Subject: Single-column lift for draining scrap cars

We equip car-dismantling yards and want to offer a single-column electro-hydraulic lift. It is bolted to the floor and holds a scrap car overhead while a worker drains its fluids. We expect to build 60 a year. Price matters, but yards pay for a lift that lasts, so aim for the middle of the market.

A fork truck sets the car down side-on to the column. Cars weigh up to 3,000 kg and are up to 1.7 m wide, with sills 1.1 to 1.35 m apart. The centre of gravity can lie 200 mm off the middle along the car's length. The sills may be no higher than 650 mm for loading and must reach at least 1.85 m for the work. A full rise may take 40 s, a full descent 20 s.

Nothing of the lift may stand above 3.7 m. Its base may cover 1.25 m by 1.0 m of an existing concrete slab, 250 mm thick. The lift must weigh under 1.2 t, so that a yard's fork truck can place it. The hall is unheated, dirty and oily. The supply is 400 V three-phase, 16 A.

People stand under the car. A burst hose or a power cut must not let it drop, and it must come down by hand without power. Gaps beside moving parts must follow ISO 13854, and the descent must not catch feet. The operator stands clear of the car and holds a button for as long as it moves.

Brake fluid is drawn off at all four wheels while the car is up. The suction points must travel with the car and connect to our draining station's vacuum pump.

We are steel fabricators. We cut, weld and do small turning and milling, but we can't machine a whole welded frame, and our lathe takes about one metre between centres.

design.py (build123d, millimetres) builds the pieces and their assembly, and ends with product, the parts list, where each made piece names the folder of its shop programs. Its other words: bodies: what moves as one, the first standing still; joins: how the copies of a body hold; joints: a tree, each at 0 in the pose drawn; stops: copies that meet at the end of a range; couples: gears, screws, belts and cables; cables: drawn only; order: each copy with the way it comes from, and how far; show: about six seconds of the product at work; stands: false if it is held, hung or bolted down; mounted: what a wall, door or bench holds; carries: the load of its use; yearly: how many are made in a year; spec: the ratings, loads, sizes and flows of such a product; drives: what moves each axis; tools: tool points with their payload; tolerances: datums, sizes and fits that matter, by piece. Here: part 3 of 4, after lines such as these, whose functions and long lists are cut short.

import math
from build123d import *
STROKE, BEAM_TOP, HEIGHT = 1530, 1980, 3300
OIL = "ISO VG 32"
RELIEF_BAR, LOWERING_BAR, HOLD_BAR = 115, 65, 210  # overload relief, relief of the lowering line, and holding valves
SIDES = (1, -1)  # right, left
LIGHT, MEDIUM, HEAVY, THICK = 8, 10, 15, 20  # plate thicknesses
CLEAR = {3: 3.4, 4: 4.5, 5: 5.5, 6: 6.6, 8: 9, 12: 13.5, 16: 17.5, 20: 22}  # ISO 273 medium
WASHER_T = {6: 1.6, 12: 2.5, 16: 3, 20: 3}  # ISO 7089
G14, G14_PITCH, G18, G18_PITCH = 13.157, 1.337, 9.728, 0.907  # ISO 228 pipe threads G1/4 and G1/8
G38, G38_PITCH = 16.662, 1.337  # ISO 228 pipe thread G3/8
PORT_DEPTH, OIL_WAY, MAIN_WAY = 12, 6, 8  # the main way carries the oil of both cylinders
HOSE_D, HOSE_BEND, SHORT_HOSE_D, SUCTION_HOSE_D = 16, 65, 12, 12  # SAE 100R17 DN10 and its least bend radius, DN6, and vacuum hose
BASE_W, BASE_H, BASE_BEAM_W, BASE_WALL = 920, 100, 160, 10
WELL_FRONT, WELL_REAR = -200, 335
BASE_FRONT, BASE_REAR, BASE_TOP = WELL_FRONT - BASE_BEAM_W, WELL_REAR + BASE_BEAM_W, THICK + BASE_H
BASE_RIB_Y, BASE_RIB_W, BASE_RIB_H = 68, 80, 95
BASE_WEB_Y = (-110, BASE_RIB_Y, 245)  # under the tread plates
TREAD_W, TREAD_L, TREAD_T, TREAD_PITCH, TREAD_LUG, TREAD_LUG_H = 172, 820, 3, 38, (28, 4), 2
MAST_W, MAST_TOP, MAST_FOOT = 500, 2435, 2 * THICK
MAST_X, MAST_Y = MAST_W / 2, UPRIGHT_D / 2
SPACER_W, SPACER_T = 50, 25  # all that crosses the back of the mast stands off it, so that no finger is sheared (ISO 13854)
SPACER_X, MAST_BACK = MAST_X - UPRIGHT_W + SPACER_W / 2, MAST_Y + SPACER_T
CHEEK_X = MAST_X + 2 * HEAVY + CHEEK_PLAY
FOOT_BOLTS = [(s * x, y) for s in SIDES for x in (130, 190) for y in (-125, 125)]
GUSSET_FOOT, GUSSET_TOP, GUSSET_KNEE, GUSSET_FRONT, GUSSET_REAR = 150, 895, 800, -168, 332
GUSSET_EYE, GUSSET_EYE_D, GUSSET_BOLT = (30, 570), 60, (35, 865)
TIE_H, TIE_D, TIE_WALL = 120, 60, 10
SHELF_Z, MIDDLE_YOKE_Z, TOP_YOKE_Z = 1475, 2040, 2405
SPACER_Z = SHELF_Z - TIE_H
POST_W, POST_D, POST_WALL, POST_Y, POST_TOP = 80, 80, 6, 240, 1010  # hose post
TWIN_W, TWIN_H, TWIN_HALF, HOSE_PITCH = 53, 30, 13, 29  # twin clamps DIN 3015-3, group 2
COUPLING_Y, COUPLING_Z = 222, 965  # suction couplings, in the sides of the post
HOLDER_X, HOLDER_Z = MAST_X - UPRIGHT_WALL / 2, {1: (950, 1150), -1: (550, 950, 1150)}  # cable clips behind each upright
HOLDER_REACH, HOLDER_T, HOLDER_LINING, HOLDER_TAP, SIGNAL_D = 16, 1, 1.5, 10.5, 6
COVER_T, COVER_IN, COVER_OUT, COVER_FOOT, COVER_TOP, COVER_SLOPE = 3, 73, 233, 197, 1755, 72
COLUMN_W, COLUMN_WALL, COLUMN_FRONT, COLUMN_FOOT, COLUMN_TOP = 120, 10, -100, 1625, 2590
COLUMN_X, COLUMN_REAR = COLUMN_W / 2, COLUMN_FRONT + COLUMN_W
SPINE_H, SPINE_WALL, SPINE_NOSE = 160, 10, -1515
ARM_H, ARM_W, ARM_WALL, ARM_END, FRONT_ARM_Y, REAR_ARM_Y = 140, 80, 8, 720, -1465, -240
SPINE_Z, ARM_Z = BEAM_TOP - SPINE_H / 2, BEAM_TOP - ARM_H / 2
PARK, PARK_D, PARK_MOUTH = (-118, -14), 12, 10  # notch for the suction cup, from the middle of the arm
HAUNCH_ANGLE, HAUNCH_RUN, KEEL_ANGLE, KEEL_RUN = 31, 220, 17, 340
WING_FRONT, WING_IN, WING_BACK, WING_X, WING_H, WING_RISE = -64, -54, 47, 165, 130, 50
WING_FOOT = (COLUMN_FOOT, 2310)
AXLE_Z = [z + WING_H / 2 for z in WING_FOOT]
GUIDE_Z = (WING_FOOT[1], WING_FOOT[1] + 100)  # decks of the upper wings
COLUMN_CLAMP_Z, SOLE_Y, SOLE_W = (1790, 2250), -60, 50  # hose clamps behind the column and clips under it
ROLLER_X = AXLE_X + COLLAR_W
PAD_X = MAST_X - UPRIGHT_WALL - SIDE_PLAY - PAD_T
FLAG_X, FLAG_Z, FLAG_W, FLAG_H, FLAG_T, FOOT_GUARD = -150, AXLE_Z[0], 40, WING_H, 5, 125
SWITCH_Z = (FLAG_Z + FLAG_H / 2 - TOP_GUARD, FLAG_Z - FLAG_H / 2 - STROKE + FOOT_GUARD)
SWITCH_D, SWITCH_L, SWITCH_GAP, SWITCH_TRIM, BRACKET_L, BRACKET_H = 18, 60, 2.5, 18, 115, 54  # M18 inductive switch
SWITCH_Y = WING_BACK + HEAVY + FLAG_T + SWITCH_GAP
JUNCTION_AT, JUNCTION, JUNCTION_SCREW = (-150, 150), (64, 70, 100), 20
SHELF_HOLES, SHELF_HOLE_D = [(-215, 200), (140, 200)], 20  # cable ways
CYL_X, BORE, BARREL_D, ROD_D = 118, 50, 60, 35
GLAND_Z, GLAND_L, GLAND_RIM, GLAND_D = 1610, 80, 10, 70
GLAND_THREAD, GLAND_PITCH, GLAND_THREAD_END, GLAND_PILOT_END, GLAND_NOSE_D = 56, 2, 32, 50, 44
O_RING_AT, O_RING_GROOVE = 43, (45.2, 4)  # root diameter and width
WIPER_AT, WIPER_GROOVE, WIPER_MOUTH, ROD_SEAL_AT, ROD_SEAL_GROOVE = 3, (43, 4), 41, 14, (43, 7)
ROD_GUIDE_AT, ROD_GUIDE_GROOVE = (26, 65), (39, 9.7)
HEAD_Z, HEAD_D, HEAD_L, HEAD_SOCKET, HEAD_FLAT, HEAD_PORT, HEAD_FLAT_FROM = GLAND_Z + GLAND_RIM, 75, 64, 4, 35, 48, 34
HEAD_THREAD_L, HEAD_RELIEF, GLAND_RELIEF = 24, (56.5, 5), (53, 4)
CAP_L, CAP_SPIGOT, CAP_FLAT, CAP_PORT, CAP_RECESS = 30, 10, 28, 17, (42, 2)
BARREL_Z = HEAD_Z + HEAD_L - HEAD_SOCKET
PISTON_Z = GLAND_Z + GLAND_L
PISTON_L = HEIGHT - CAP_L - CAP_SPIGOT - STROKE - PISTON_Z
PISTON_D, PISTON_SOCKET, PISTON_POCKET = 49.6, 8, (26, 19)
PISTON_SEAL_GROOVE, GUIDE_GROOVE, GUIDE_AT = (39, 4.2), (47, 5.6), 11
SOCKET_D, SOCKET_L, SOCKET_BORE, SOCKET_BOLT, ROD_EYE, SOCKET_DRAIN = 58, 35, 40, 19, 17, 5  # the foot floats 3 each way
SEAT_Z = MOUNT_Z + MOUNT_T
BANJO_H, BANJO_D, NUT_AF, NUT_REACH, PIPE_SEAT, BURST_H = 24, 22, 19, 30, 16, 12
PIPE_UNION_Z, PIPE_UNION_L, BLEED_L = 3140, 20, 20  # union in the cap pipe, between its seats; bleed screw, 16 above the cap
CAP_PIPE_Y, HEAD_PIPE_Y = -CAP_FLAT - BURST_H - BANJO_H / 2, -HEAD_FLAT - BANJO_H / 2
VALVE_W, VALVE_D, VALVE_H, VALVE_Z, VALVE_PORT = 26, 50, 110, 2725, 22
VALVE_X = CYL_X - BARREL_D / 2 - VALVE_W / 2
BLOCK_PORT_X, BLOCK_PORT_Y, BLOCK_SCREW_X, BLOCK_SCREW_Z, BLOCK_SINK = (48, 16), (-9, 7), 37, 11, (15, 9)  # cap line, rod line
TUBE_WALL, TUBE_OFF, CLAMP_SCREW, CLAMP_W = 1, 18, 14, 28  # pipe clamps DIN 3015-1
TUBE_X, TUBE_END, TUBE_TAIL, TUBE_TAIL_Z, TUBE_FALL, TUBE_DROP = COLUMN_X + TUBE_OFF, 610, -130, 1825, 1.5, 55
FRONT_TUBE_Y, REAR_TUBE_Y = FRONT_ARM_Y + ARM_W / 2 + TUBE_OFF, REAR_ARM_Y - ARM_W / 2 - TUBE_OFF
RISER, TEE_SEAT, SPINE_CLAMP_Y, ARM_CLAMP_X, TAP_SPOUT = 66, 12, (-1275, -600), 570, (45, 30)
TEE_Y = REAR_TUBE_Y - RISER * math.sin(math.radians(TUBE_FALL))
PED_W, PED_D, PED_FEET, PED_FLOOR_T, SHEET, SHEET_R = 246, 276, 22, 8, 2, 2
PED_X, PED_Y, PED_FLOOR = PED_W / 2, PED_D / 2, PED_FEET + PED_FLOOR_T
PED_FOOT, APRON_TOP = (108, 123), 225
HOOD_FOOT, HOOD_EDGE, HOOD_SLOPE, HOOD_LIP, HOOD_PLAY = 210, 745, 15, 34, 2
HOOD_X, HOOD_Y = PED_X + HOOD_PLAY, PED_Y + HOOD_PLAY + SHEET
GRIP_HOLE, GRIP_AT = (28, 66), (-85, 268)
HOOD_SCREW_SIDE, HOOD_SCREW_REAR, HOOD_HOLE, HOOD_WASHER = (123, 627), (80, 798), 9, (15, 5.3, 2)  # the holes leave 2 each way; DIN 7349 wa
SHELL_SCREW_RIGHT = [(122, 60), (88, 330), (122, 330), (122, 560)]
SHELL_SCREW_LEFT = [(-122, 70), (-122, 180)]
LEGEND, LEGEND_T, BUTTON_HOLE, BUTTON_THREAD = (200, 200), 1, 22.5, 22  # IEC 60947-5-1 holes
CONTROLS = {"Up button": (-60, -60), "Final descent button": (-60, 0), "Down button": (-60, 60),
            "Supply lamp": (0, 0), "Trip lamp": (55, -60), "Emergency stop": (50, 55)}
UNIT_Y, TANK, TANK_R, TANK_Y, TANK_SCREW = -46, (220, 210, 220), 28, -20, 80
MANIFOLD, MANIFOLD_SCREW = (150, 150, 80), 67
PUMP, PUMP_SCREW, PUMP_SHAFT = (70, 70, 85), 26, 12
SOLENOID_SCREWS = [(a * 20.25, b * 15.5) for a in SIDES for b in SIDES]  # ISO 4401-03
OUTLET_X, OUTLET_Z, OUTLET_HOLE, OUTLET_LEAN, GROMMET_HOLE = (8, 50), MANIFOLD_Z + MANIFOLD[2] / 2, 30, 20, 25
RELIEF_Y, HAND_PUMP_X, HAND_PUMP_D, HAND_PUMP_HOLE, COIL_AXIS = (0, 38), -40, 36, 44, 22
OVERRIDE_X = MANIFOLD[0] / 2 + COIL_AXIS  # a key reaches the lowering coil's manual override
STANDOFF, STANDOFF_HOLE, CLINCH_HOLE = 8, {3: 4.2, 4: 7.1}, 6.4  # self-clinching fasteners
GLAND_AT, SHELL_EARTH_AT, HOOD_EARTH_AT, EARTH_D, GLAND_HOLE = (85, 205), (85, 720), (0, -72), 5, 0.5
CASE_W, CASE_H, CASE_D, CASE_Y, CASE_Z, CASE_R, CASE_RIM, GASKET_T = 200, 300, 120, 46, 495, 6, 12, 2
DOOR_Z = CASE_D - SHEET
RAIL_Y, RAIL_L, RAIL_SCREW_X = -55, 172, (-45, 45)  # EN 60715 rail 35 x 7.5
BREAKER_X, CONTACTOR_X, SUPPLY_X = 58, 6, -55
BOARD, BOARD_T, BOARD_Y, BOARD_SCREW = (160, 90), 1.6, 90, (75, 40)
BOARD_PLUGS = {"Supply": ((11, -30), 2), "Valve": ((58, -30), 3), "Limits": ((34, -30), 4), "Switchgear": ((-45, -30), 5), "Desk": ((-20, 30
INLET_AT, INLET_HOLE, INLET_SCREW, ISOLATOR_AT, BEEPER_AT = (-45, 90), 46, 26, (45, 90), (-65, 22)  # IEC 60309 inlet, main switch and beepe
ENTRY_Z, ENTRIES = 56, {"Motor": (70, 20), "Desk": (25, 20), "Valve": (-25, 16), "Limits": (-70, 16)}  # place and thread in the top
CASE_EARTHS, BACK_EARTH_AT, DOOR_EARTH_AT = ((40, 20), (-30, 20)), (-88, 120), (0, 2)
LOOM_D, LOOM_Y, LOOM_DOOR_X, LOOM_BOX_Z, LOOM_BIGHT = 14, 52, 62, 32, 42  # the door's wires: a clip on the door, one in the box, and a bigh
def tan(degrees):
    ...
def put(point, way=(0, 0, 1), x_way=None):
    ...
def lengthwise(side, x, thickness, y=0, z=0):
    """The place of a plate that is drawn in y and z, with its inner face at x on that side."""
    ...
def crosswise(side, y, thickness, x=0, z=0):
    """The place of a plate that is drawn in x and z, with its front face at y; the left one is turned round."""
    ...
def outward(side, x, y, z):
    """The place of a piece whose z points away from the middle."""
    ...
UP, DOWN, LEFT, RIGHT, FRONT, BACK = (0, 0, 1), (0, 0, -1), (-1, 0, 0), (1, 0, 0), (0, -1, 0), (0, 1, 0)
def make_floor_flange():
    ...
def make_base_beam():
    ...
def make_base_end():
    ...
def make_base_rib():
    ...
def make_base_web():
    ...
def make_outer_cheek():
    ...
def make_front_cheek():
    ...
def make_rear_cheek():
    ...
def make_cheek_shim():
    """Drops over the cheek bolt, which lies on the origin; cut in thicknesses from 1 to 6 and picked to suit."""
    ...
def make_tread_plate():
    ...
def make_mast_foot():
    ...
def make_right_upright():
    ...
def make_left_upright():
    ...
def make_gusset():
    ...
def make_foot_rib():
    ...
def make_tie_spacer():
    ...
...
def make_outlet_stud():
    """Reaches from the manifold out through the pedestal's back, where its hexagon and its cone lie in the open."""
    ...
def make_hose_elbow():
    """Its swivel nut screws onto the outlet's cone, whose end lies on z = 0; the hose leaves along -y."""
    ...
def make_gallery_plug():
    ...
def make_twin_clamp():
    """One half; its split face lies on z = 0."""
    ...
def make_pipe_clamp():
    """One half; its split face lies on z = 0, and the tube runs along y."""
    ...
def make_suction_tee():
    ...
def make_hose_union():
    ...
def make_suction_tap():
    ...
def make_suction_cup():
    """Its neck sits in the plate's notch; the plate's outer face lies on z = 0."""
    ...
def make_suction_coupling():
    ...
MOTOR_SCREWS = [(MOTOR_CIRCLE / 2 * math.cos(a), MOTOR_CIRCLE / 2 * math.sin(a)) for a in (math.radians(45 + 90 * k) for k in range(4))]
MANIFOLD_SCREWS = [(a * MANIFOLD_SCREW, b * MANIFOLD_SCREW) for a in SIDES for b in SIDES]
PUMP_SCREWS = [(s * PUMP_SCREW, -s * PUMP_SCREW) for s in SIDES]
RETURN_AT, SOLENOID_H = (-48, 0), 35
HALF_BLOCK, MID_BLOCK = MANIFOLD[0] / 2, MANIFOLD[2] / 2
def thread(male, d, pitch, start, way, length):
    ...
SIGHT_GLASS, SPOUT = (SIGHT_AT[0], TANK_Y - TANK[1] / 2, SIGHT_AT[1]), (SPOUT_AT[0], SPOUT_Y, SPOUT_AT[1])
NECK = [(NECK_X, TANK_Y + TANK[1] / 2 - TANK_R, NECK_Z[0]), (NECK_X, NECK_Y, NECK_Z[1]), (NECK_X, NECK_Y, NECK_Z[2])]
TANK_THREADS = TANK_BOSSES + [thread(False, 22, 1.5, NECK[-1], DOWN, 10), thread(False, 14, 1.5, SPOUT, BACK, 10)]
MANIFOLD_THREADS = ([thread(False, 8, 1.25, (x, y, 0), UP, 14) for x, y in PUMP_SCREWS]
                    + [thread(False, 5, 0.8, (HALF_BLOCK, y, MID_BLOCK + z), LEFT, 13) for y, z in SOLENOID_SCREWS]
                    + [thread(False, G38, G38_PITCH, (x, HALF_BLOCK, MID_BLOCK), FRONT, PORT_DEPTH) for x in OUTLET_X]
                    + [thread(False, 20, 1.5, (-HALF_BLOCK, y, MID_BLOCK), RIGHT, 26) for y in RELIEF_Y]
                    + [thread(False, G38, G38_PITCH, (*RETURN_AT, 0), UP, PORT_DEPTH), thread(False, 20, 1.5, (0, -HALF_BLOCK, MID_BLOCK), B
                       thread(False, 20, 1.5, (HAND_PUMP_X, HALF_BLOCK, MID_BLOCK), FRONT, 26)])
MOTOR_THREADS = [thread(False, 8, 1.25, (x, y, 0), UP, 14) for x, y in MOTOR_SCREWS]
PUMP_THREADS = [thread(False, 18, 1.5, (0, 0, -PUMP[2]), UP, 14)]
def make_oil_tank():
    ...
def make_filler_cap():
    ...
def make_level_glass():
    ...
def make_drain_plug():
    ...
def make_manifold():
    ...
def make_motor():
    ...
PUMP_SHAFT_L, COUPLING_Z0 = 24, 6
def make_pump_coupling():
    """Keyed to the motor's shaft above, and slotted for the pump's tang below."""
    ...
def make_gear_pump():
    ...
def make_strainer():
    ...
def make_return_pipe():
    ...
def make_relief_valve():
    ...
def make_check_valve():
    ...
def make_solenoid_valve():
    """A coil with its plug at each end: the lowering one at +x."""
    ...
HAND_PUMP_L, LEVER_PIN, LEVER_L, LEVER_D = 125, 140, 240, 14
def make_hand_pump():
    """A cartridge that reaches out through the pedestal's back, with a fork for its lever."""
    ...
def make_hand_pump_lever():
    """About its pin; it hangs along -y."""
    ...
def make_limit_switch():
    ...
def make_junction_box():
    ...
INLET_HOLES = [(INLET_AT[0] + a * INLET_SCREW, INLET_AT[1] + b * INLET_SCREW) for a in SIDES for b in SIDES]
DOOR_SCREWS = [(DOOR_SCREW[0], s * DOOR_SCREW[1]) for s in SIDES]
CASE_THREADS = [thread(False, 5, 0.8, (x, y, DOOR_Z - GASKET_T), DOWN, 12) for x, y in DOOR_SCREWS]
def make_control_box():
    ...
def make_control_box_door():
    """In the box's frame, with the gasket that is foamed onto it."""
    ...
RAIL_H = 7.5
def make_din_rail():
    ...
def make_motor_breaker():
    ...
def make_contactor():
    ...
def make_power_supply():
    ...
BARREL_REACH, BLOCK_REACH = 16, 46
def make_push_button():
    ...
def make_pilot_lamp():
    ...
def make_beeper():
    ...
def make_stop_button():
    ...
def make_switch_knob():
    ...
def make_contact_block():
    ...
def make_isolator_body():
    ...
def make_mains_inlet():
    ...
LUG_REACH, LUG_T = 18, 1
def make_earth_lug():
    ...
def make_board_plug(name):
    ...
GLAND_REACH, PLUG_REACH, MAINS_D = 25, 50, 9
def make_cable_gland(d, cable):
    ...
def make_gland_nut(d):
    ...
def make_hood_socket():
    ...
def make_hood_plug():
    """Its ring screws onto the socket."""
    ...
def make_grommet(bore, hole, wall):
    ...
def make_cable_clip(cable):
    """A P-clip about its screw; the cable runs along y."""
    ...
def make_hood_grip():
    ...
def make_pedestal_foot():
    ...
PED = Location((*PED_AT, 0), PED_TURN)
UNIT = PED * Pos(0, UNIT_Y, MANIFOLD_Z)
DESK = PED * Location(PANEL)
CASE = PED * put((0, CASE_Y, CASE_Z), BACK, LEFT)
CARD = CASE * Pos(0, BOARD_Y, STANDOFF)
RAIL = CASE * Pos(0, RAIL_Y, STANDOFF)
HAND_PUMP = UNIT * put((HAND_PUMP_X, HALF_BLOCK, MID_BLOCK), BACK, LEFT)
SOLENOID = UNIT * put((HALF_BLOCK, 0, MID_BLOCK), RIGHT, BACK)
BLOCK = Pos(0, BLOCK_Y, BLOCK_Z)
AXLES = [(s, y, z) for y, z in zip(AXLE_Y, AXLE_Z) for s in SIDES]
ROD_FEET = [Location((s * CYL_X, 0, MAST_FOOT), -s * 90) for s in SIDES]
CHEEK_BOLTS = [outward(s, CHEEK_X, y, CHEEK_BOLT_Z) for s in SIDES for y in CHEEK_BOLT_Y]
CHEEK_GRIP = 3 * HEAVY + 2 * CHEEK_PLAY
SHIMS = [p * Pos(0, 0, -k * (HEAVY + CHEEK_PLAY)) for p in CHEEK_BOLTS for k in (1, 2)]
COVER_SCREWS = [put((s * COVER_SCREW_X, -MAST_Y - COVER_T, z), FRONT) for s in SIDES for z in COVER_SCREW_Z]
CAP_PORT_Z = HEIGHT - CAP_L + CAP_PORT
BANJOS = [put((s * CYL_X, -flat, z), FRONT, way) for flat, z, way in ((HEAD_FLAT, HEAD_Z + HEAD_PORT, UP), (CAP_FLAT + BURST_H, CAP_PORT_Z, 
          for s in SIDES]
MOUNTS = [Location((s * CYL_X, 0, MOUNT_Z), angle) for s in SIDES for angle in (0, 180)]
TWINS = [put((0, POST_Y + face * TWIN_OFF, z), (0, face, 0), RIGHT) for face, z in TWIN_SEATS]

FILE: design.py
COLUMN_TWINS = [put((0, COLUMN_REAR + TWIN_HALF, z), BACK, RIGHT) for z in COLUMN_CLAMP_Z]
SOLE_CLIPS = [put((x, SOLE_Y, COLUMN_FOOT - LIGHT), DOWN, (s, 0, 0)) for s, (x, _) in zip(SIDES, SOLE_SCREWS)]
HOLDERS = [put((s * HOLDER_X, MAST_Y, z), BACK, (-s, 0, 0)) for s in SIDES for z in HOLDER_Z[s]]
TEES = [put((s * TUBE_X, TEE_Y, tube_z(TEE_Y)), (0, tan(TUBE_FALL), 1), RIGHT) for s in SIDES]
LINES = ((FRONT_TUBE_Y, tube_z(FRONT_TUBE_Y)), (REAR_TUBE_Y, REAR_TUBE_Z))
CLAMPS = ([Location(spine_clamp(s, y)) for s in SIDES for y in SPINE_CLAMP_Y]
          + [put((s * ARM_CLAMP_X, y, z), way, UP) for (y, z), way in zip(LINES, (BACK, FRONT)) for s in SIDES])
TAPS = [put((s * TUBE_END, y, z), UP, (s, 0, 0)) for y, z in LINES for s in SIDES]
CUPS = [outward(s, ARM_END + MEDIUM, y + PARK[0], ARM_Z + PARK[1]) for y in (FRONT_ARM_Y, REAR_ARM_Y) for s in SIDES]
UNIONS = [tee * Pos(TAIL_TUBE[-1]) for tee in TEES]
COUPLINGS = [put((s * POST_W / 2, COUPLING_Y, COUPLING_Z), (s, 0, 0), (0, -s, 0)) for s in SIDES]
HOSE_ENDS, MAIN_ENDS = [BLOCK * put(p, UP) for p in BLOCK_OUTLETS], [BLOCK * put(p, DOWN, RIGHT) for p in BLOCK_INLETS]
OUTLETS = [UNIT * put((x, HALF_BLOCK, MID_BLOCK), BACK, LEFT) for x in OUTLET_X]
ELBOWS = [outlet * Location((0, 0, OUTLET_L + CONE_L), -OUTLET_LEAN) for outlet in OUTLETS]
HOOD_SCREWS = ([PED * outward(s, PED_X, *HOOD_SCREW_SIDE) for s in SIDES]
               + [PED * put((s * HOOD_SCREW_REAR[0], PED_Y, HOOD_SCREW_REAR[1]), BACK) for s in SIDES])
SHELL_SCREWS = [PED * outward(s, PED_X, y, z) for s, screws in zip(SIDES, (SHELL_SCREW_RIGHT, SHELL_SCREW_LEFT)) for y, z in screws]
LAP_NUTS = [p * Pos(0, 0, -SHEET) for p in SHELL_SCREWS + HOOD_SCREWS[:1]]  # these screws pass a wall before they reach their nut
LOOM_CLIPS = [CASE * put((LOOM_DOOR_X, LOOM_Y, DOOR_Z), DOWN, RIGHT), CASE * put((CASE_W / 2 - SHEET, LOOM_Y, LOOM_BOX_Z), LEFT, UP)]
BOX_SCREWS = [CASE * Pos(x, y, PED_Y - CASE_Y) for x, y in CASE_SCREWS]
INLET_SCREWS = [CASE * Pos(x, y, CASE_D) for x, y in INLET_HOLES]
ISOLATOR = CASE * Pos(*ISOLATOR_AT, CASE_D)
OVER = Rot(180, 0, 0)
ENTRY = {name: CASE * put((x, CASE_H / 2, ENTRY_Z), BACK, RIGHT) for name, (x, _) in ENTRIES.items()}
SMALL_GLANDS = [PED * put((GLAND_AT[0], PED_Y, GLAND_AT[1]), BACK), ENTRY["Valve"], ENTRY["Limits"]]
ACCESS_PLUGS = [PED * put((-PED_X, UNIT_Y + y, OUTLET_Z), LEFT) for y in RELIEF_Y] + [PED * put((OVERRIDE_X, PED_Y, OUTLET_Z), BACK)]
EARTHS = ([CASE * Pos(x, y, SHEET) for x, y in CASE_EARTHS]
          + [CASE * put((*DOOR_EARTH_AT, DOOR_Z), DOWN, RIGHT), CASE * put((*BACK_EARTH_AT, 0), DOWN, BACK),
             PED * put((SHELL_EARTH_AT[0], PED_Y - SHEET, SHELL_EARTH_AT[1]), FRONT, DOWN), DESK * put((*HOOD_EARTH_AT, -SHEET), DOWN, BACK)])
# Inlet and motor; power supply, door and desk socket; then one each on door, box, shell and hood
LUG_ANGLES = ((0, 180), (180, -20, 30), (0,), (0,), (0,), (0,))
LUGS = [earth * Location((0, 0, k * LUG_T), angle) for earth, angles in zip(EARTHS, LUG_ANGLES) for k, angle in enumerate(angles)]


def sloping(run, angle, z, way):
    """The place of the haunch (way 1) or the keel (way -1): its outer face lies on z = 0."""
    along = Vector(0, 1, way * tan(angle)).normalized()
    return put(Vector(0, COLUMN_FRONT - run, z) + along * (LIGHT / tan(angle)), (0, tan(angle), -way), (-way, 0, 0))


def on_cylinders(z):
    return [Pos(s * CYL_X, 0, z) for s in SIDES]


def on_rail(x):
    return RAIL * Pos(x, 0, RAIL_H)


def on_desk(name):
    return DESK * Pos(*CONTROLS[name], LEGEND_T)


def on_board(name):
    return CARD * Pos(*BOARD_PLUGS[name][0], BOARD_T)


def copies(places, piece):
    return [place * piece for place in places]


if __name__ == "__main__":
    assembly = Compound(children=[
        Location() * make_floor_flange(),  # Floor flange-1
        *copies([outward(1, MEDIUM - BASE_W / 2, y, THICK + BASE_H / 2) for y in (WELL_FRONT - BASE_BEAM_W / 2, WELL_REAR + BASE_BEAM_W / 2)], make_base_beam()),  # Base beam
        *copies([lengthwise(s, BASE_W / 2 - MEDIUM, MEDIUM, z=THICK) for s in SIDES], make_base_end()),  # Base end
        *copies([crosswise(s, BASE_RIB_Y - HEAVY / 2, HEAVY, BASE_W / 2, THICK) for s in SIDES], make_base_rib()),  # Base rib
        *copies([lengthwise(s, CHEEK_X - HEAVY, HEAVY, z=THICK) for s in SIDES], make_outer_cheek()),  # Outer cheek
        *copies([lengthwise(s, CHEEK_X - CHEEK_GRIP, HEAVY, z=THICK) for s in SIDES], make_front_cheek()),  # Front cheek
        *copies([lengthwise(s, CHEEK_X - CHEEK_GRIP, HEAVY, z=THICK) for s in SIDES], make_rear_cheek()),  # Rear cheek
        *copies([crosswise(s, y - THICK / 2, THICK, CHEEK_X, THICK) for s in SIDES for y in BASE_WEB_Y], make_base_web()),  # Base web
        *copies([Pos(s * (CHEEK_X + TREAD_W / 2), (BASE_FRONT + BASE_REAR) / 2, BASE_TOP) for s in SIDES], make_tread_plate()),  # Tread plate

        Pos(0, 0, THICK) * make_mast_foot(),  # Mast foot-1
        Pos(MAST_X, 0, MAST_FOOT) * make_right_upright(),  # Right upright-1
        Pos(-MAST_X, 0, MAST_FOOT) * make_left_upright(),  # Left upright-1
        *copies([lengthwise(s, MAST_X, HEAVY, z=GUSSET_FOOT) for s in SIDES], make_gusset()),  # Gusset
        *copies([crosswise(s, y, MEDIUM, MAST_X - 10, MAST_FOOT) for s in SIDES for y in (-MAST_Y - MEDIUM, MAST_Y)], make_foot_rib()),  # Foot rib
        *copies([Pos(s * SPACER_X, MAST_Y + SPACER_T / 2, SPACER_Z) for s in SIDES], make_tie_spacer()),  # Tie spacer
        Pos(-SPACER_X, MAST_Y + SPACER_T / 2, SWITCH_Z[1] - BRACKET_H / 2) * make_switch_spacer(),  # Switch spacer-1
        *copies([outward(1, LIGHT - MAST_X, MAST_BACK + TIE_D / 2, z - TIE_H / 2) for z in (SHELF_Z, MIDDLE_YOKE_Z)], make_mast_tie()),  # Mast tie
        *copies([outward(s, MAST_X - LIGHT, MAST_BACK + TIE_D / 2, z - TIE_H / 2) for z in (SHELF_Z, MIDDLE_YOKE_Z) for s in SIDES], make_tie_cap()),  # Tie cap
        Pos(0, 0, SHELF_Z) * make_shelf_yoke(),  # Shelf yoke-1

        Pos(0, 0, MIDDLE_YOKE_Z) * make_middle_yoke(),  # Middle yoke-1
        Pos(0, 0, TOP_YOKE_Z) * make_top_yoke(),  # Top yoke-1
        crosswise(1, MAST_BACK, LIGHT, z=SHELF_Z + HEAVY) * make_back_screen(),  # Back screen-1
        crosswise(1, MAST_BACK, LIGHT, FLAG_X, SWITCH_Z[1]) * make_switch_bracket(),  # Switch bracket-1
        Pos(0, POST_Y, MAST_FOOT) * make_hose_post(),  # Hose post-1
        *copies(ROD_FEET, make_rod_socket()),  # Rod socket
        *copies([Pos(x, y, MAST_FOOT) for x, y in FOOT_BOLTS], make_washer(16)),  # Foot washer
        *copies([Pos(x, y, MAST_FOOT + WASHER_T[16]) for x, y in FOOT_BOLTS], make_hex_bolt(16, 40)),  # Foot bolt
        *copies(CHEEK_BOLTS + [p * Pos(0, 0, -CHEEK_GRIP) * OVER for p in CHEEK_BOLTS], make_washer(20)),  # Cheek washer
        *copies([p * Pos(0, 0, WASHER_T[20]) for p in CHEEK_BOLTS], make_hex_bolt(20, 90)),  # Cheek bolt
        *copies(SHIMS, make_cheek_shim()),  # Cheek shim
        *copies([p * Pos(0, 0, -CHEEK_GRIP - WASHER_T[20]) * OVER for p in CHEEK_BOLTS], make_lock_nut(20)),  # Cheek nut
        *copies([outward(s, MAST_X + HEAVY, *GUSSET_BOLT) for s in SIDES], make_washer(12)),  # Gusset washer
        *copies([outward(s, MAST_X + HEAVY + WASHER_T[12], *GUSSET_BOLT) for s in SIDES], make_hex_bolt(12, 30)),  # Gusset bolt
        *copies([crosswise(s, -MAST_Y - COVER_T, COVER_T, z=COVER_FOOT) for s in SIDES], make_mast_cover()),  # Mast cover
        *copies(COVER_SCREWS, make_washer(6)),  # Cover washer
        *copies([p * Pos(0, 0, WASHER_T[6]) for p in COVER_SCREWS], make_button_screw(6, 12)),  # Cover screw
        *copies([put((FLAG_X, SWITCH_Y, z), BACK) for z in SWITCH_Z], make_limit_switch()),  # Limit switch
        *copies([put((FLAG_X, y, z), way, RIGHT) for z in SWITCH_Z for y, way in ((MAST_BACK, FRONT), (MAST_BACK + LIGHT, BACK))], make_nut(24, SWITCH_D, 4)),  # Limit switch nut
        Pos(*JUNCTION_AT, SHELF_Z + HEAVY) * make_junction_box(),  # Junction box-1
        *copies([Pos(x, y, SHELF_Z + HEAVY + 4) for x, y in JUNCTION_SCREWS], make_cap_screw(5, 12)),  # Junction screw
        *copies([p * turn for p in TWINS + COLUMN_TWINS for turn in (OVER, Location())], make_twin_clamp()),  # Twin clamp half
        *copies([p * Pos(0, 0, TWIN_HALF) for p in TWINS + COLUMN_TWINS], make_cap_screw(8, 35)),  # Twin clamp screw
        *copies(COUPLINGS, make_suction_coupling()),  # Suction coupling
        *copies(HOLDERS, make_cable_clip(SIGNAL_D)),  # Cable clip
        *copies(SOLE_CLIPS, make_cable_clip(SUCTION_HOSE_D)),  # Hose clip
        *copies([p * Pos(0, 0, HOLDER_T) for p in HOLDERS + SOLE_CLIPS], make_button_screw(6, 10)),  # Cable clip screw
        *copies([Pos(x, y, SHELF_Z + HEAVY) for x, y in SHELF_HOLES], make_grommet(SIGNAL_D + 4, SHELF_HOLE_D, HEAVY)),  # Shelf grommet

        Pos(0, COLUMN_FRONT + COLUMN_X, COLUMN_FOOT) * make_column(),  # Column-1
        Pos(0, SOLE_Y, COLUMN_FOOT - LIGHT) * make_column_sole(),  # Column sole-1
        put((0, COLUMN_FRONT, SPINE_Z), FRONT, RIGHT) * make_spine(),  # Spine-1
        put((0, SPINE_NOSE, SPINE_Z), FRONT, RIGHT) * make_nose_plate(),  # Nose plate-1
        outward(1, COLUMN_X, FRONT_ARM_Y, ARM_Z) * make_right_front_arm(),  # Right front arm-1
        outward(-1, COLUMN_X, FRONT_ARM_Y, ARM_Z) * make_left_front_arm(),  # Left front arm-1
        outward(1, COLUMN_X, REAR_ARM_Y, ARM_Z) * make_right_rear_arm(),  # Right rear arm-1
        outward(-1, COLUMN_X, REAR_ARM_Y, ARM_Z) * make_left_rear_arm(),  # Left rear arm-1
        *copies([lengthwise(s, ARM_END, MEDIUM, FRONT_ARM_Y, ARM_Z) for s in SIDES], make_front_corner_plate()),  # Front corner plate
        *copies([lengthwise(s, ARM_END, MEDIUM, REAR_ARM_Y, ARM_Z) for s in SIDES], make_rear_corner_plate()),  # Rear corner plate
        *copies([lengthwise(s, COLUMN_X, LIGHT, z=COLUMN_FOOT) for s in SIDES], make_root_plate()),  # Root plate
        *copies([lengthwise(s, COLUMN_X, LIGHT, z=WING_FOOT[1]) for s in SIDES], make_head_plate()),  # Head plate
        sloping(HAUNCH_RUN, HAUNCH_ANGLE, BEAM_TOP, 1) * make_haunch_plate(),  # Haunch plate-1
        sloping(KEEL_RUN, KEEL_ANGLE, BEAM_TOP - SPINE_H, -1) * make_keel_plate(),  # Keel plate-1
        *copies([crosswise(s, WING_FRONT, MEDIUM, z=WING_FOOT[0]) for s in SIDES], make_lower_wing()),  # Lower wing
        *copies([crosswise(s, WING_FRONT, MEDIUM, z=WING_FOOT[1]) for s in SIDES], make_upper_wing()),  # Upper wing
        *copies([crosswise(1, WING_BACK, HEAVY, z=z) * Rot(0, 0, angle) for z, angle in zip(AXLE_Z, (0, 180))], make_back_plate()),  # Back plate
        *copies([lengthwise(s, WING_X, THICK, z=AXLE_Z[0]) for s in SIDES], make_lower_axle_plate()),  # Lower axle plate
        *copies([lengthwise(s, WING_X, THICK, z=AXLE_Z[1]) for s in SIDES], make_upper_axle_plate()),  # Upper axle plate
        *copies([Pos(CYL_X, 0, SEAT_Z), put((-CYL_X, 0, SEAT_Z + THICK), DOWN, LEFT)], make_seat_plate()),  # Seat plate
        *copies([p for z in GUIDE_Z for p in (Pos(CYL_X, 0, z), put((-CYL_X, 0, z + HEAVY), DOWN, LEFT))], make_guide_plate()),  # Guide plate
        put((FLAG_X, WING_BACK + HEAVY, FLAG_Z), BACK, RIGHT) * make_switch_flag(),  # Switch flag-1
        *copies([outward(s, ROLLER_X, y, z) for s, y, z in AXLES], make_roller_hub()),  # Roller hub
        *copies([outward(s, ROLLER_X, y, z) for s, y, z in AXLES], make_roller_cover()),  # Roller cover
        *copies([outward(s, ROLLER_X, y, z) for s, y, z in AXLES], make_roller_tyre()),  # Roller outer ring
        *copies([outward(s, PAD_X, y, z) for s, y, z in AXLES], make_pad_shim()),  # Pad shim
        *copies([outward(s, PAD_X, y, z) for s, y, z in AXLES], make_side_pad()),  # Side pad

        *copies(on_cylinders(BARREL_Z), make_cylinder_barrel()),  # Cylinder barrel
        *copies(on_cylinders(HEIGHT - CAP_L), make_cylinder_cap()),  # Cylinder cap
        *copies(on_cylinders(HEAD_Z), make_cylinder_head()),  # Cylinder head
        *copies(MOUNTS, make_cylinder_flange()),  # Cylinder flange
        *copies([p * Pos(x, y, 0) * OVER for p in MOUNTS for x, y in MOUNT_SCREWS], make_cap_screw(8, 30)),  # Flange screw
        *copies(on_cylinders(GLAND_Z), make_rod_gland()),  # Rod gland
        *copies(on_cylinders(GLAND_Z + O_RING_AT), make_o_ring()),  # Gland O-ring
        *copies(on_cylinders(GLAND_Z + ROD_SEAL_AT), make_rod_seal()),  # Rod seal
        *copies(on_cylinders(GLAND_Z + WIPER_AT), make_wiper()),  # Wiper
        *copies([p * Pos(0, 0, z + ROD_GUIDE_GROOVE[1] / 2) for p in on_cylinders(GLAND_Z) for z in ROD_GUIDE_AT], make_rod_guide_ring()),  # Rod guide ring
        *copies(ROD_FEET, make_piston_rod()),  # Piston rod
        *copies(on_cylinders(PISTON_Z), make_piston()),  # Piston
        *copies(on_cylinders(PISTON_Z + PISTON_L / 2), make_piston_seal()),  # Piston seal
        *copies([p * Pos(0, 0, s * GUIDE_AT) for p in on_cylinders(PISTON_Z + PISTON_L / 2) for s in SIDES], make_guide_ring()),  # Guide ring
        *copies(on_cylinders(PISTON_Z + PISTON_L - PISTON_POCKET[1]), make_ring(24, 16.7, 1.5)),  # Bonded washer
        *copies(on_cylinders(PISTON_Z + PISTON_L - PISTON_POCKET[1] + 1.5), make_cap_screw(16, 45)),  # Piston screw with thread lock
        *copies([p * put((0, -SOCKET_D / 2, SOCKET_BOLT), FRONT, RIGHT) for p in ROD_FEET], make_hex_bolt(12, 80)),  # Rod bolt
        *copies([p * put((0, SOCKET_D / 2, SOCKET_BOLT), BACK, RIGHT) for p in ROD_FEET], make_lock_nut(12)),  # Rod nut
        *copies([put((s * CYL_X, -CAP_FLAT, CAP_PORT_Z), FRONT, RIGHT) for s in SIDES], make_burst_valve()),  # Burst valve
        *copies(BANJOS[:2], make_banjo()),  # Banjo
        *copies(BANJOS[2:], make_cap_banjo()),  # Cap banjo
        *copies([p * Pos(0, 0, BANJO_H) for p in BANJOS], make_banjo_bolt()),  # Banjo bolt
        *copies([put((s * CYL_X, HEAD_PIPE_Y, HEAD_PIPE_Z), UP, (s, 0, 0)) for s in SIDES], make_head_pipe()),  # Head pipe
        *copies([put((s * CYL_X, CAP_PIPE_Y, CAP_PIPE_Z), UP, (s, 0, 0)) for s in SIDES], make_cap_pipe()),  # Cap pipe
        *copies([Pos(s * CYL_X, CAP_PIPE_Y, PIPE_UNION_Z) for s in SIDES], make_pipe_union()),  # Pipe union
        *copies([Pos(s * CYL_X, CAP_PIPE_Y, CAP_STUB_Z) for s in SIDES], make_cap_stub()),  # Cap stub
        Pos(VALVE_X, 0, VALVE_Z) * make_right_holding_valve(),  # Right holding valve-1
        Pos(-VALVE_X, 0, VALVE_Z) * make_left_holding_valve(),  # Left holding valve-1
        *copies([put((s * CYL_X, 0, VALVE_Z), UP, (s, 0, 0)) for s in SIDES], make_valve_clip()),  # Valve clip
        BLOCK * make_distribution_block(),  # Distribution block-1
        *copies([BLOCK * put(p, RIGHT) for p in BLOCK_PLUGS], make_gallery_plug()),  # Gallery plug
        *copies([BLOCK * put((x, y - BLOCK_SINK[1], z), BACK) for x, y, z in BLOCK_SCREWS], make_cap_screw(8, 50)),  # Block screw
        *copies(HOSE_ENDS, make_hose_end()),  # Hose end
        *copies(MAIN_ENDS, make_main_hose_end()),  # Main hose end

        *copies(TEES, make_suction_tee()),  # Suction tee
        *copies([TEES[0], TEES[1] * Rot(0, 180, 0)], make_front_suction_tube()),  # Front suction tube
        *copies([TEES[0], TEES[1] * Rot(0, 0, 180)], make_rear_suction_tube()),  # Rear suction tube
        *copies(TEES, make_tail_suction_tube()),  # Tail suction tube
        *copies(UNIONS, make_hose_union()),  # Hose union
        *copies(TAPS, make_suction_tap()),  # Suction tap
        *copies([p * turn for p in CLAMPS for turn in (OVER, Location())], make_pipe_clamp()),  # Pipe clamp half
        *copies([p * Pos(CLAMP_SCREW, 0, TUBE_OFF) for p in CLAMPS], make_cap_screw(6, 45)),  # Pipe clamp screw
        *copies(CUPS, make_suction_cup()),  # Suction cup

        PED * Pos(0, 0, PED_FEET) * make_pedestal_floor(),  # Pedestal floor-1
        PED * make_right_shell(),  # Right shell-1
        PED * make_left_shell(),  # Left shell-1
        *copies([PED * Pos(a * PED_FOOT[0], b * PED_FOOT[1], 0) for a in SIDES for b in SIDES], make_pedestal_foot()),  # Pedestal foot
        *copies([PED * put((a * PED_FOOT[0], b * PED_FOOT[1], PED_FEET), DOWN) for a in SIDES for b in SIDES], make_nut(HEXAGON[8][0], 8, HEXAGON[8][1])),  # Foot lock nut
        *copies([p * Pos(0, 0, -SHEET) * OVER for p in HOOD_SCREWS[1:] + BOX_SCREWS + INLET_SCREWS], make_clinch_nut()),  # Clinch nut
        *copies([p * Pos(0, 0, -SHEET) * OVER for p in LAP_NUTS], make_clinch_nut()),  # Lap nut
        *copies(SHELL_SCREWS, make_button_screw(5, 10)),  # Shell screw
        *copies([RAIL * Pos(x, 0, -STANDOFF) for x in RAIL_SCREW_X], make_ring(STANDOFF_HOLE[4], 4, STANDOFF)),  # Rail standoff
        *copies([CARD * Pos(x, y, -STANDOFF) for x, y in BOARD_SCREWS], make_ring(STANDOFF_HOLE[3], 3, STANDOFF)),  # Board standoff
        *copies([p * Pos(0, 0, -SHEET) for p in EARTHS], make_stud(EARTH_D)),  # Earth stud
        *copies(LUGS, make_earth_lug()),  # Earth lug
        *copies([p * Pos(0, 0, len(a) * LUG_T) for p, a in zip(EARTHS, LUG_ANGLES)], make_nut(HEXAGON[5][0], 5, HEXAGON[5][1])),  # Earth nut
        PED * make_hood(),  # Hood-1
        *copies([PED * lengthwise(s, HOOD_X, SHEET) for s in SIDES], make_hood_side()),  # Hood side
        *copies(HOOD_SCREWS, make_ring(HOOD_WASHER[0], CLEAR[5], HOOD_PLAY)),  # Hood spacer
        *copies([p * Pos(0, 0, HOOD_PLAY + SHEET) for p in HOOD_SCREWS], make_ring(*HOOD_WASHER)),  # Hood washer
        *copies([p * Pos(0, 0, HOOD_PLAY + SHEET + HOOD_WASHER[2]) for p in HOOD_SCREWS], make_button_screw(5, 16)),  # Hood screw
        PED * put((GRIP_AT[0], -HOOD_Y, GRIP_AT[1]), FRONT, RIGHT) * make_hood_grip(),  # Hood grip-1
        DESK * make_legend_plate(),  # Legend plate-1
        on_desk("Up button") * make_push_button(),  # Up button-1
        on_desk("Down button") * make_push_button(),  # Down button-1
        on_desk("Final descent button") * make_push_button(),  # Final descent button-1
        on_desk("Supply lamp") * make_pilot_lamp(),  # Supply lamp-1
        on_desk("Trip lamp") * make_pilot_lamp(),  # Trip lamp-1
        on_desk("Emergency stop") * make_stop_button(),  # Emergency stop-1
        *copies([DESK * Pos(*CONTROLS[name], -SHEET) for name in CONTROLS if "button" in name], make_contact_block()),  # Contact block
        *copies([DESK * Pos(*CONTROLS[name], -SHEET) for name in CONTROLS if "lamp" in name], make_contact_block()),  # Lamp block
        DESK * Pos(*CONTROLS["Emergency stop"], -SHEET) * make_contact_block(),  # Stop contact block-1

        PED * Pos(0, 0, PED_FLOOR) * make_oil_tank(),  # Oil tank-1
        *copies([PED * put((x, y, PED_FEET), DOWN) for x, y in TANK_SCREWS], make_cap_screw(8, 20)),  # Tank screw
        PED * Pos(0, 0, PED_FLOOR) * Pos(NECK[-1]) * make_filler_cap(),  # Filler cap-1
        PED * Pos(0, 0, PED_FLOOR) * put(SIGHT_GLASS, FRONT) * make_level_glass(),  # Level glass-1
        PED * Pos(0, 0, PED_FLOOR) * put(SPOUT, FRONT) * make_drain_plug(),  # Drain plug-1
        UNIT * make_manifold(),  # Manifold-1
        *copies([UNIT * Pos(x, y, MANIFOLD[2]) for x, y in MANIFOLD_SCREWS], make_cap_screw(8, 90)),  # Manifold screw
        UNIT * Pos(0, 0, MANIFOLD[2]) * make_motor(),  # Pump motor-1
        *copies([UNIT * put((x, y, 10), DOWN) for x, y in MOTOR_SCREWS], make_cap_screw(8, 80)),  # Motor screw
        UNIT * Pos(0, 0, COUPLING_Z0) * make_pump_coupling(),  # Pump coupling-1
        UNIT * make_gear_pump(),  # Gear pump-1
        *copies([UNIT * put((x, y, -PUMP[2]), DOWN) for x, y in PUMP_SCREWS], make_cap_screw(8, 95)),  # Pump screw
        UNIT * Pos(0, 0, -PUMP[2]) * make_strainer(),  # Strainer-1
        UNIT * Pos(*RETURN_AT, 0) * make_return_pipe(),  # Return pipe-1
        UNIT * put((-HALF_BLOCK, RELIEF_Y[0], MID_BLOCK), LEFT) * make_relief_valve(),  # Relief valve-1
        UNIT * put((-HALF_BLOCK, RELIEF_Y[1], MID_BLOCK), LEFT) * make_relief_valve(),  # Lowering relief valve-1
        HAND_PUMP * make_hand_pump(),  # Hand pump-1
        HAND_PUMP * Pos(0, 0, LEVER_PIN) * make_hand_pump_lever(),  # Hand pump lever-1
        PED * put((HAND_PUMP_X, PED_Y, OUTLET_Z), BACK) * make_grommet(HAND_PUMP_D, HAND_PUMP_HOLE, SHEET),  # Hand pump grommet-1
        UNIT * put((0, -HALF_BLOCK, MID_BLOCK), FRONT) * make_check_valve(),  # Check valve-1
        SOLENOID * make_solenoid_valve(),  # Solenoid valve-1
        *copies([SOLENOID * Pos(x, y, SOLENOID_H) for x, y in SOLENOID_SCREWS], make_cap_screw(5, 45)),  # Solenoid screw
        *copies([PED * put((x, PED_Y, OUTLET_Z), BACK) for x in OUTLET_X], make_grommet(OUTLET_D, OUTLET_HOLE, SHEET)),  # Outlet grommet
        *copies(OUTLETS, make_outlet_stud()),  # Outlet stud
        *copies(ELBOWS, make_hose_elbow()),  # Hose elbow
        *copies(ACCESS_PLUGS, make_grommet(0, GROMMET_HOLE, SHEET)),  # Access plug

        CASE * make_control_box(),  # Control box-1
        *copies([p * Pos(0, 0, SHEET) for p in BOX_SCREWS], make_button_screw(5, 10)),  # Control box screw
        CASE * make_control_box_door(),  # Control box door-1
        *copies([CASE * Pos(x, y, CASE_D) for x, y in DOOR_SCREWS], make_button_screw(5, 12)),  # Door screw
        CASE * Pos(*INLET_AT, CASE_D) * make_mains_inlet(),  # Mains inlet-1
        *copies([p * Pos(0, 0, 4) for p in INLET_SCREWS], make_button_screw(5, 10)),  # Inlet screw
        ISOLATOR * make_switch_knob(),  # Main switch knob-1
        ISOLATOR * Pos(0, 0, -SHEET) * make_isolator_body(),  # Main switch-1
        CASE * Pos(*BEEPER_AT, CASE_D) * make_beeper(),  # Beeper-1
        CASE * Pos(*BEEPER_AT, DOOR_Z) * make_contact_block(),  # Beeper body-1
        *copies([p * Pos(0, 0, -SHEET) for p in LOOM_CLIPS], make_stud(6)),  # Loom stud
        *copies(LOOM_CLIPS, make_cable_clip(LOOM_D)),  # Loom clip
        *copies([p * Pos(0, 0, HOLDER_T) for p in LOOM_CLIPS], make_nut(HEXAGON[6][0], 6, HEXAGON[6][1])),  # Loom nut
        RAIL * make_din_rail(),  # DIN rail-1
        *copies([RAIL * Pos(x, 0, 1) for x in RAIL_SCREW_X], make_button_screw(4, 6)),  # Rail screw
        on_rail(BREAKER_X) * make_motor_breaker(),  # Motor breaker-1
        on_rail(CONTACTOR_X) * make_contactor(),  # Contactor-1
        on_rail(SUPPLY_X) * make_power_supply(),  # Power supply-1
        CARD * make_relay_board(),  # Relay board-1
        *copies([CARD * Pos(x, y, BOARD_T) for x, y in BOARD_SCREWS], make_button_screw(3, 6)),  # Board screw
        on_board("Supply") * make_board_plug("Supply"),  # Supply plug-1
        on_board("Valve") * make_board_plug("Valve"),  # Valve plug-1
        on_board("Limits") * make_board_plug("Limits"),  # Limits plug-1
        on_board("Switchgear") * make_board_plug("Switchgear"),  # Switchgear plug-1
        on_board("Desk") * make_board_plug("Desk"),  # Desk plug-1
        *copies(SMALL_GLANDS, make_cable_gland(16, SIGNAL_D)),  # Cable gland
        *copies([p * Pos(0, 0, -SHEET) * OVER for p in SMALL_GLANDS], make_gland_nut(16)),  # Cable gland nut
        ENTRY["Motor"] * make_cable_gland(20, MAINS_D),  # Motor gland-1
        ENTRY["Desk"] * make_hood_socket(),  # Hood socket-1
        ENTRY["Desk"] * make_hood_plug(),  # Hood plug-1
        *copies([ENTRY[name] * Pos(0, 0, -SHEET) * OVER for name in ("Motor", "Desk")], make_gland_nut(20)),  # Entry nut
    ])


# ---------------------------------------------------------------- the product
BLACK, ORANGE = "#232325 paint", "#f05a1a paint"
S355, DC01, ZINC = "structural steel S355", "steel DC01", "zinc steel"


def of(name, *numbers):
    return [f"{name}-{n}" for n in numbers]


def every(name, count):
    return of(name, *range(1, count + 1))


def made(material, finish, *names, **more):
    return {name: {"folder": name.lower().replace(" ", "_"), "material": material, "finish": finish, **more} for name in names}


def bought(title, material, finish, grams, *threads, **more):
    return {"bought": title, "material": material, "finish": finish, "grams": grams, **({"threads": list(threads)} if threads else {}), **more}


def stud(d, pitch, length):
    return thread(True, d, pitch, (0, 0, 0), DOWN, length)

def control(title, finish):
    return bought(title, "PA6", finish, 25, stud(BUTTON_THREAD, 1, BARREL_REACH))


def behind_panel(title, grams):
    return bought(title, "PA6", "dark grey plastic", grams, thread(False, BUTTON_THREAD, 1, (0, 0, 0), DOWN, BARREL_REACH))


STEEL = "mild steel S235"
ROLLER = "roller bearing 107.7 x 60 for lift masts, weld-on hub, with a side pad of oil-filled polyamide on shims that adjust 2 mm each way"
HAND_PUMP_NAME = "cartridge hand pump M20 with lever, 9 cm3 a stroke"
HOLDING = f"dual overcentre valve G1/4 with elbows, vented, set to {HOLD_BAR} bar, pilot ratio 8, 25 l/min"
SWITCH = "inductive limit switch M18, senses 5 mm, 24 V DC 200 mA, PNP normally closed"
ISOLATOR_NAME, GLAND_NAME = "main switch, 3-pole rotary isolator 400 V 20 A, lockable", "cable gland M16 with lock nut"
BEEPER_NAME = "panel buzzer 22 mm, 24 V 20 mA, 80 dB, IP65"
STOP_NAME = "emergency stop button 22 mm, latching, normally closed, 24 V 3 A"
pieces = {
    **made(S355, BLACK, "Floor flange", "Base beam", "Base end", "Base rib", "Base web", "Outer cheek", "Front cheek",
           "Rear cheek", "Mast foot", "Right upright", "Left upright",
           "Gusset", "Foot rib", "Mast tie", "Tie cap", "Shelf yoke", "Middle yoke", "Top yoke", "Back screen", "Switch bracket", "Hose post", "Rod socket",
           "Tie spacer", "Switch spacer", "Cylinder barrel", "Cylinder cap", "Cylinder flange"),
    **made(S355, BLACK, "Cylinder head", threads=[thread(False, GLAND_THREAD, GLAND_PITCH, (0, 0, 0), UP, HEAD_THREAD_L - 3)]),
    **made(S355, ORANGE, "Column", "Spine", "Nose plate", "Right front arm", "Left front arm", "Right rear arm",
           "Left rear arm", "Front corner plate", "Rear corner plate",
           "Root plate", "Head plate", "Haunch plate", "Keel plate", "Lower wing", "Upper wing", "Back plate", "Lower axle plate", "Upper axle plate",
           "Seat plate", "Guide plate", "Switch flag", "Column sole"),
    **made(DC01, BLACK, "Tread plate", "Right shell", "Left shell"),
    **made(STEEL, BLACK, "Pedestal floor"),
    **made(DC01, ORANGE, "Hood", "Hood side"),
    **made("galvanised steel DX51D", "#cdd2d6 paint", "Mast cover"),
    **made("galvanised steel DX51D", ZINC, "Cheek shim"),
    **made("ductile iron", "blackened steel", "Rod gland",
           threads=[thread(True, GLAND_THREAD, GLAND_PITCH, (0, 0, GLAND_RIM + GLAND_RELIEF[1]), UP, GLAND_THREAD_END - GLAND_RIM - GLAND_RELIEF[1])]),
    **made("steel C45", "steel", "Piston"),
    **made("hardened shaft steel", "chrome", "Piston rod"),
    **made(STEEL, ZINC, "Cap pipe", "Cap stub", "Head pipe", "Distribution block"),
    **made("stainless steel 304", ORANGE, "Front suction tube", "Rear suction tube", "Tail suction tube"),
    **made("aluminium 5052-H32", "#e8e8e8 paint", "Legend plate"),
    **made("FR4", "green plastic", "Relay board"),
    **{name: {"bought": size} for name, size in {
        "Foot washer": "ISO7089 M16", "Foot bolt": "ISO4017 M16x40", "Cheek washer": "ISO7089 M20", "Cheek bolt": "ISO4017 M20x90",
        "Cheek nut": "ISO7040 M20", "Gusset washer": "ISO7089 M12",
        "Gusset bolt": "ISO4017 M12x30", "Cover washer": "ISO7089 M6", "Cover screw": "ISO7380 M6x12",
        "Junction screw": "ISO4762 M5x12", "Twin clamp screw": "ISO4762 M8x35",
        "Flange screw": "ISO4762 M8x30", "Gland O-ring": "ORING 45x3", "Piston screw with thread lock": "ISO4762 M16x45",
        "Rod bolt": "ISO4017 M12x80", "Rod nut": "ISO7040 M12",
        "Block screw": "ISO4762 M8x50", "Pipe clamp screw": "ISO4762 M6x45", "Clinch nut": "CLINCH M5",
        "Rail standoff": "STANDOFF M4x8", "Board standoff": "STANDOFF M3x8",
        "Earth stud": "STUD M5x12", "Earth nut": "ISO4032 M5", "Foot lock nut": "ISO4032 M8", "Hood screw": "ISO7380 M5x16",
        "Lap nut": "CLINCH M5", "Shell screw": "ISO7380 M5x10", "Loom stud": "STUD M6x12", "Loom nut": "ISO4032 M6",
        "Tank screw": "ISO4762 M8x20", "Manifold screw": "ISO4762 M8x90",
        "Motor screw": "ISO4762 M8x80", "Pump screw": "ISO4762 M8x95", "Solenoid screw": "ISO4762 M5x45",
        "Inlet screw": "ISO7380 M5x10", "Rail screw": "ISO7380 M4x6", "Control box screw": "ISO7380 M5x10", "Door screw": "ISO7380 M5x12",
        "Board screw": "ISO7045 M3x6", "Cable clip screw": "ISO7380 M6x10"}.items()},
    "Roller hub": bought(ROLLER, S355, "steel", 1450),
    "Roller cover": bought(ROLLER, "steel C45", "steel", 50),
    "Roller outer ring": bought(ROLLER, "bearing steel 100Cr6", "steel", 1050),
    "Pad shim": bought(ROLLER, DC01, "steel", 45),
    "Side pad": bought(ROLLER, "PA6", "#d9c66a plastic", 40),
    "Rod seal": bought("hydraulic rod seal 35 x 43 x 6, polyurethane", "TPU", "blue plastic", 3),
    "Wiper": bought("rod wiper 35 x 43 x 4/7, polyurethane", "TPU", "blue plastic", 2),
    "Rod guide ring": bought("split rod guide ring 35 x 39 x 9.6, phenolic fabric", "phenolic laminate", "brown plastic", 3, flexible=True),
    "Piston seal": bought("double-acting piston seal 50 x 39 x 4.2, polyurethane", "TPU", "blue plastic", 3),
    "Guide ring": bought("split piston guide ring 50 x 47 x 5.6, PTFE-bronze", "PTFE", "brown plastic", 6, flexible=True),
    "Bonded washer": bought("bonded sealing washer M16, steel with NBR lip", STEEL, ZINC, 3),
    "Banjo": bought("banjo fitting 10L with cutting ring and sealing edges, 315 bar", STEEL, ZINC, 70),
    "Cap banjo": bought("banjo fitting 10L with cutting ring, sealing edges and bleed screw, 315 bar", STEEL, ZINC, 80),
    "Pipe union": bought("straight cutting-ring union 10L, 315 bar", STEEL, ZINC, 65),
    "Banjo bolt": bought("banjo bolt G1/4", STEEL, ZINC, 35, stud(G14, G14_PITCH, BANJO_BOLT_L)),
    "Burst valve": bought("hose-burst valve G1/4, male and female, trips at 18 l/min, 350 bar", STEEL, ZINC, 25, stud(G14, G14_PITCH, PORT_DEPTH - 2),
                          thread(False, G14, G14_PITCH, (0, 0, BURST_H), DOWN, BURST_H - 2)),
    "Right holding valve": bought(HOLDING + ", right hand", STEEL, ZINC, 1400),
    "Left holding valve": bought(HOLDING + ", left hand", STEEL, ZINC, 1400),
    "Valve clip": bought("worm-drive hose clip 70 to 90, DIN 3017", "stainless steel 304", "stainless steel", 30, flexible=True),
    "Gallery plug": bought("sealing plug G1/8, DIN 906", STEEL, ZINC, 4, stud(G18, G18_PITCH, PLUG_DEPTH - 2)),
    "Hose end": bought("crimped swivel hose end G1/4, DN6, 400 bar", STEEL, ZINC, 55, stud(G14, G14_PITCH, PORT_DEPTH - 2)),
    "Main hose end": bought("crimped swivel hose end G3/8, DN10, 210 bar", STEEL, ZINC, 95, stud(G38, G38_PITCH, PORT_DEPTH - 2)),
    "Hose elbow": bought("crimped hose elbow 90 degrees, swivel nut 12L, DN10, 210 bar", STEEL, ZINC, 125,
                         thread(False, CONE_THREAD, 1.5, (0, 0, 0), DOWN, CONE_L - 3)),
    "Outlet stud": bought("long stud coupling G3/8 to 12L, 315 bar", STEEL, ZINC, 340, stud(G38, G38_PITCH, PORT_DEPTH - 2),
                          thread(True, CONE_THREAD, 1.5, (0, 0, OUTLET_L), UP, CONE_L)),
    "Twin clamp half": bought("twin hose clamp 16 mm, DIN 3015-3, half", "PP", "light grey plastic", 13),
    "Pipe clamp half": bought("pipe clamp 10 mm, DIN 3015-1, half", "PP", "#e0500f plastic", 9),
    "Suction tee": bought("cutting-ring tee 10 mm", "stainless steel 316", ORANGE, 85),
    "Hose union": bought("cutting-ring union 10 mm with hose tail", "stainless steel 316", ORANGE, 45),
    "Suction tap": bought("mini ball valve 10 mm with elbow hose tail", "stainless steel 316", ORANGE, 90),
    "Suction cup": bought("brake nipple drain cup with elbow", "rubber EPDM", "#c8480f rubber", 10),
    "Suction coupling": bought("quick coupling with swivel elbow, crimped hose tail and G1/8 stud", "brass C360", "brass", 70, stud(G18, G18_PITCH, 7)),
    "Limit switch": bought(SWITCH, "stainless steel 304", "stainless steel", 60, thread(True, SWITCH_D, 1, (0, 0, 0), UP, SWITCH_L - 12)),
    "Limit switch nut": bought("thin nut M18 x 1", "stainless steel 304", "stainless steel", 7, thread(False, SWITCH_D, 1, (0, 0, 0), UP, 4)),
    "Junction box": bought("junction box IP65 with terminals and three cable entries, 24 V", "PC", "#9aa5ad plastic", 180),
    "Pedestal foot": bought("levelling foot M8, 32 mm", STEEL, "blackened steel", 45, thread(True, 8, 1.25, (0, 0, 12), UP, PED_FLOOR - 6)),
    "Hood grip": bought("snap-in recessed grip 28 x 66", "PA6", "black plastic", 8, flexible=True),
    "Hood spacer": bought("self-adhesive spacer washer 15 x 5.5 x 2", "PA6", "black plastic", 0.4),
    "Hood washer": bought("heavy washer M5, DIN 7349, captive on its screw", STEEL, ZINC, 2.4),
    "Outlet grommet": bought("grommet 22 x 30", "rubber NBR", "black rubber", 4),
    "Access plug": bought("blanking grommet 25", "rubber NBR", "black rubber", 5),
    "Hand pump grommet": bought("grommet 36 x 44", "rubber NBR", "black rubber", 7),
    "Shelf grommet": bought("grommet 10 x 20 for 15 mm plate", "rubber NBR", "black rubber", 6),
    "Cable clip": bought("lined P-clip 6 mm, DIN 3016", STEEL, ZINC, 4),
    "Hose clip": bought("lined P-clip 12 mm, DIN 3016", STEEL, ZINC, 6),
    "Loom clip": bought("lined P-clip 14 mm, DIN 3016", STEEL, ZINC, 7),
    "Oil tank": bought(f"steel oil tank 10 l for a compact power unit, with filler neck and drain spout, for oil {OIL}", STEEL, BLACK, 4500, *TANK_THREADS),
    "Filler cap": bought("breather filler cap M22", "PA6", "red plastic", 20, stud(22, 1.5, 9)),
    "Level glass": bought("oil level sight glass M20 with seal", "PA6", "clear", 8, stud(20, 1.5, 9)),
    "Drain plug": bought("drain plug M14 with seal, and a valve that a screw-on drain hose opens", STEEL, ZINC, 28, stud(14, 1.5, 9)),
    "Manifold": bought("central manifold of a compact power unit, 250 bar", "aluminium 6061-T6", "aluminium", 4000, *MANIFOLD_THREADS),
    "Pump motor": bought("three-phase induction motor 400 V 3 kW 6.5 A, 2,850 rpm, IEC 90 B14, with fan",
                         "aluminium A380", "dark grey paint", 18000, *MOTOR_THREADS),
    "Pump coupling": bought("motor-to-pump coupling, bore 24 with keyway, tang slot 6", "steel C45", "steel", 530),
    "Gear pump": bought("hydraulic gear pump 4.2 cm3, 11.7 l/min, 200 bar", "aluminium 6061-T6", "aluminium", 1300, *PUMP_THREADS),
    "Strainer": bought("suction strainer 90 micron with pipe M18", "stainless steel 304", "stainless steel", 120, thread(True, 18, 1.5, (0, 0, 0), UP, 12)),
    "Return pipe": bought("return pipe G3/8 x 170", "PA6", "black plastic", 15, thread(True, G38, G38_PITCH, (0, 0, 0), UP, 10)),
    "Relief valve": bought(f"cartridge relief valve M20, set to {RELIEF_BAR} bar and sealed", STEEL, ZINC, 150, stud(20, 1.5, 24)),
    "Lowering relief valve": bought(f"cartridge relief valve M20, set to {LOWERING_BAR} bar and sealed", STEEL, ZINC, 150, stud(20, 1.5, 24)),
    "Hand pump": bought(HAND_PUMP_NAME, STEEL, ZINC, 900, stud(20, 1.5, 24)),
    "Hand pump lever": bought(HAND_PUMP_NAME, STEEL, "blackened steel", 300),
    "Check valve": bought("cartridge check valve M20, 25 l/min", STEEL, ZINC, 80, stud(20, 1.5, 24)),
    "Solenoid valve": bought("4/3 solenoid valve ISO 4401-03, 40 l/min, short build, sprung to an open centre, two coils 24 V 26 W, screw overrides",
                             "cast iron", "blackened steel", 1700),
    "Control box": bought("flush-mounting steel enclosure 200 x 300 x 120, IP65, with its cut-outs", DC01, BLACK, 3000, *CASE_THREADS),
    "Control box door": bought("hinged door with gasket for the enclosure 200 x 300, with its cut-outs; the hinges stop at 120 degrees", DC01, BLACK, 950),
    "Mains inlet": bought("appliance inlet IEC 60309, 400 V 16 A, three poles and earth, IP44", "PA6", "red plastic", 120),
    "Main switch knob": control(ISOLATOR_NAME, "red plastic"),
    "Main switch": behind_panel(ISOLATOR_NAME, 110),
    "Beeper": control(BEEPER_NAME, "black plastic"),
    "Beeper body": behind_panel(BEEPER_NAME, 20),
    "DIN rail": bought("mounting rail EN 60715, 35 x 7.5", STEEL, ZINC, 75),
    "Motor breaker": bought("motor circuit breaker 400 V 6 to 10 A with trip contact", "PA6", "light grey plastic", 320),
    "Contactor": bought("contactor 400 V 4 kW, coil 24 V DC 4 W", "PA6", "light grey plastic", 450),
    "Power supply": bought("rail power supply 400 V AC to 24 V DC 3.75 A, with input fuse", "PC", "light grey plastic", 380),
    "Up button": control("push button head 22 mm, momentary, green", "#1f7a45 plastic"),
    "Down button": control("push button head 22 mm, momentary, green", "#1f7a45 plastic"),
    "Final descent button": control("push button head 22 mm, momentary, blue", "#1f6fb5 plastic"),
    "Supply lamp": control("pilot light lens 22 mm, red", "#a81e22 plastic"),
    "Trip lamp": control("pilot light lens 22 mm, red", "#a81e22 plastic"),
    "Emergency stop": control(STOP_NAME, "#c0281e plastic"),
    "Contact block": behind_panel("switch contact block, one normally open and one normally closed, 24 V 3 A", 30),
    "Lamp block": behind_panel("LED block for a 22 mm pilot light, 24 V 0.5 W", 25),
    "Stop contact block": behind_panel(STOP_NAME, 30),
    **{f"{name} plug": bought(f"keyed header and plug JST VH, {poles} poles, 10 A", "PA6", "white plastic", poles) for name, (_, poles) in BOARD_PLUGS.items()},
    "Hood socket": bought("round panel socket RD24, 6 poles and earth, 10 A, IP67", "PA6", "black plastic", 15, stud(20, 1.5, 8),
                          thread(True, 24, 1.5, (0, 0, 4), UP, 10)),
    "Hood plug": bought("round cable plug RD24, 6 poles and earth, 10 A, IP67", "PA6", "black plastic", 25, thread(False, 24, 1.5, (0, 0, 5), UP, 9)),
    "Motor gland": bought("cable gland M20", "PA6", "black plastic", 13, stud(20, 1.5, 8)),
    "Entry nut": bought("lock nut M20 x 1.5", "PA6", "black plastic", 3, thread(False, 20, 1.5, (0, 0, 0), UP, 5)),
    "Earth lug": bought("ring terminal M5, 2.5 mm2", "copper", "copper", 2),
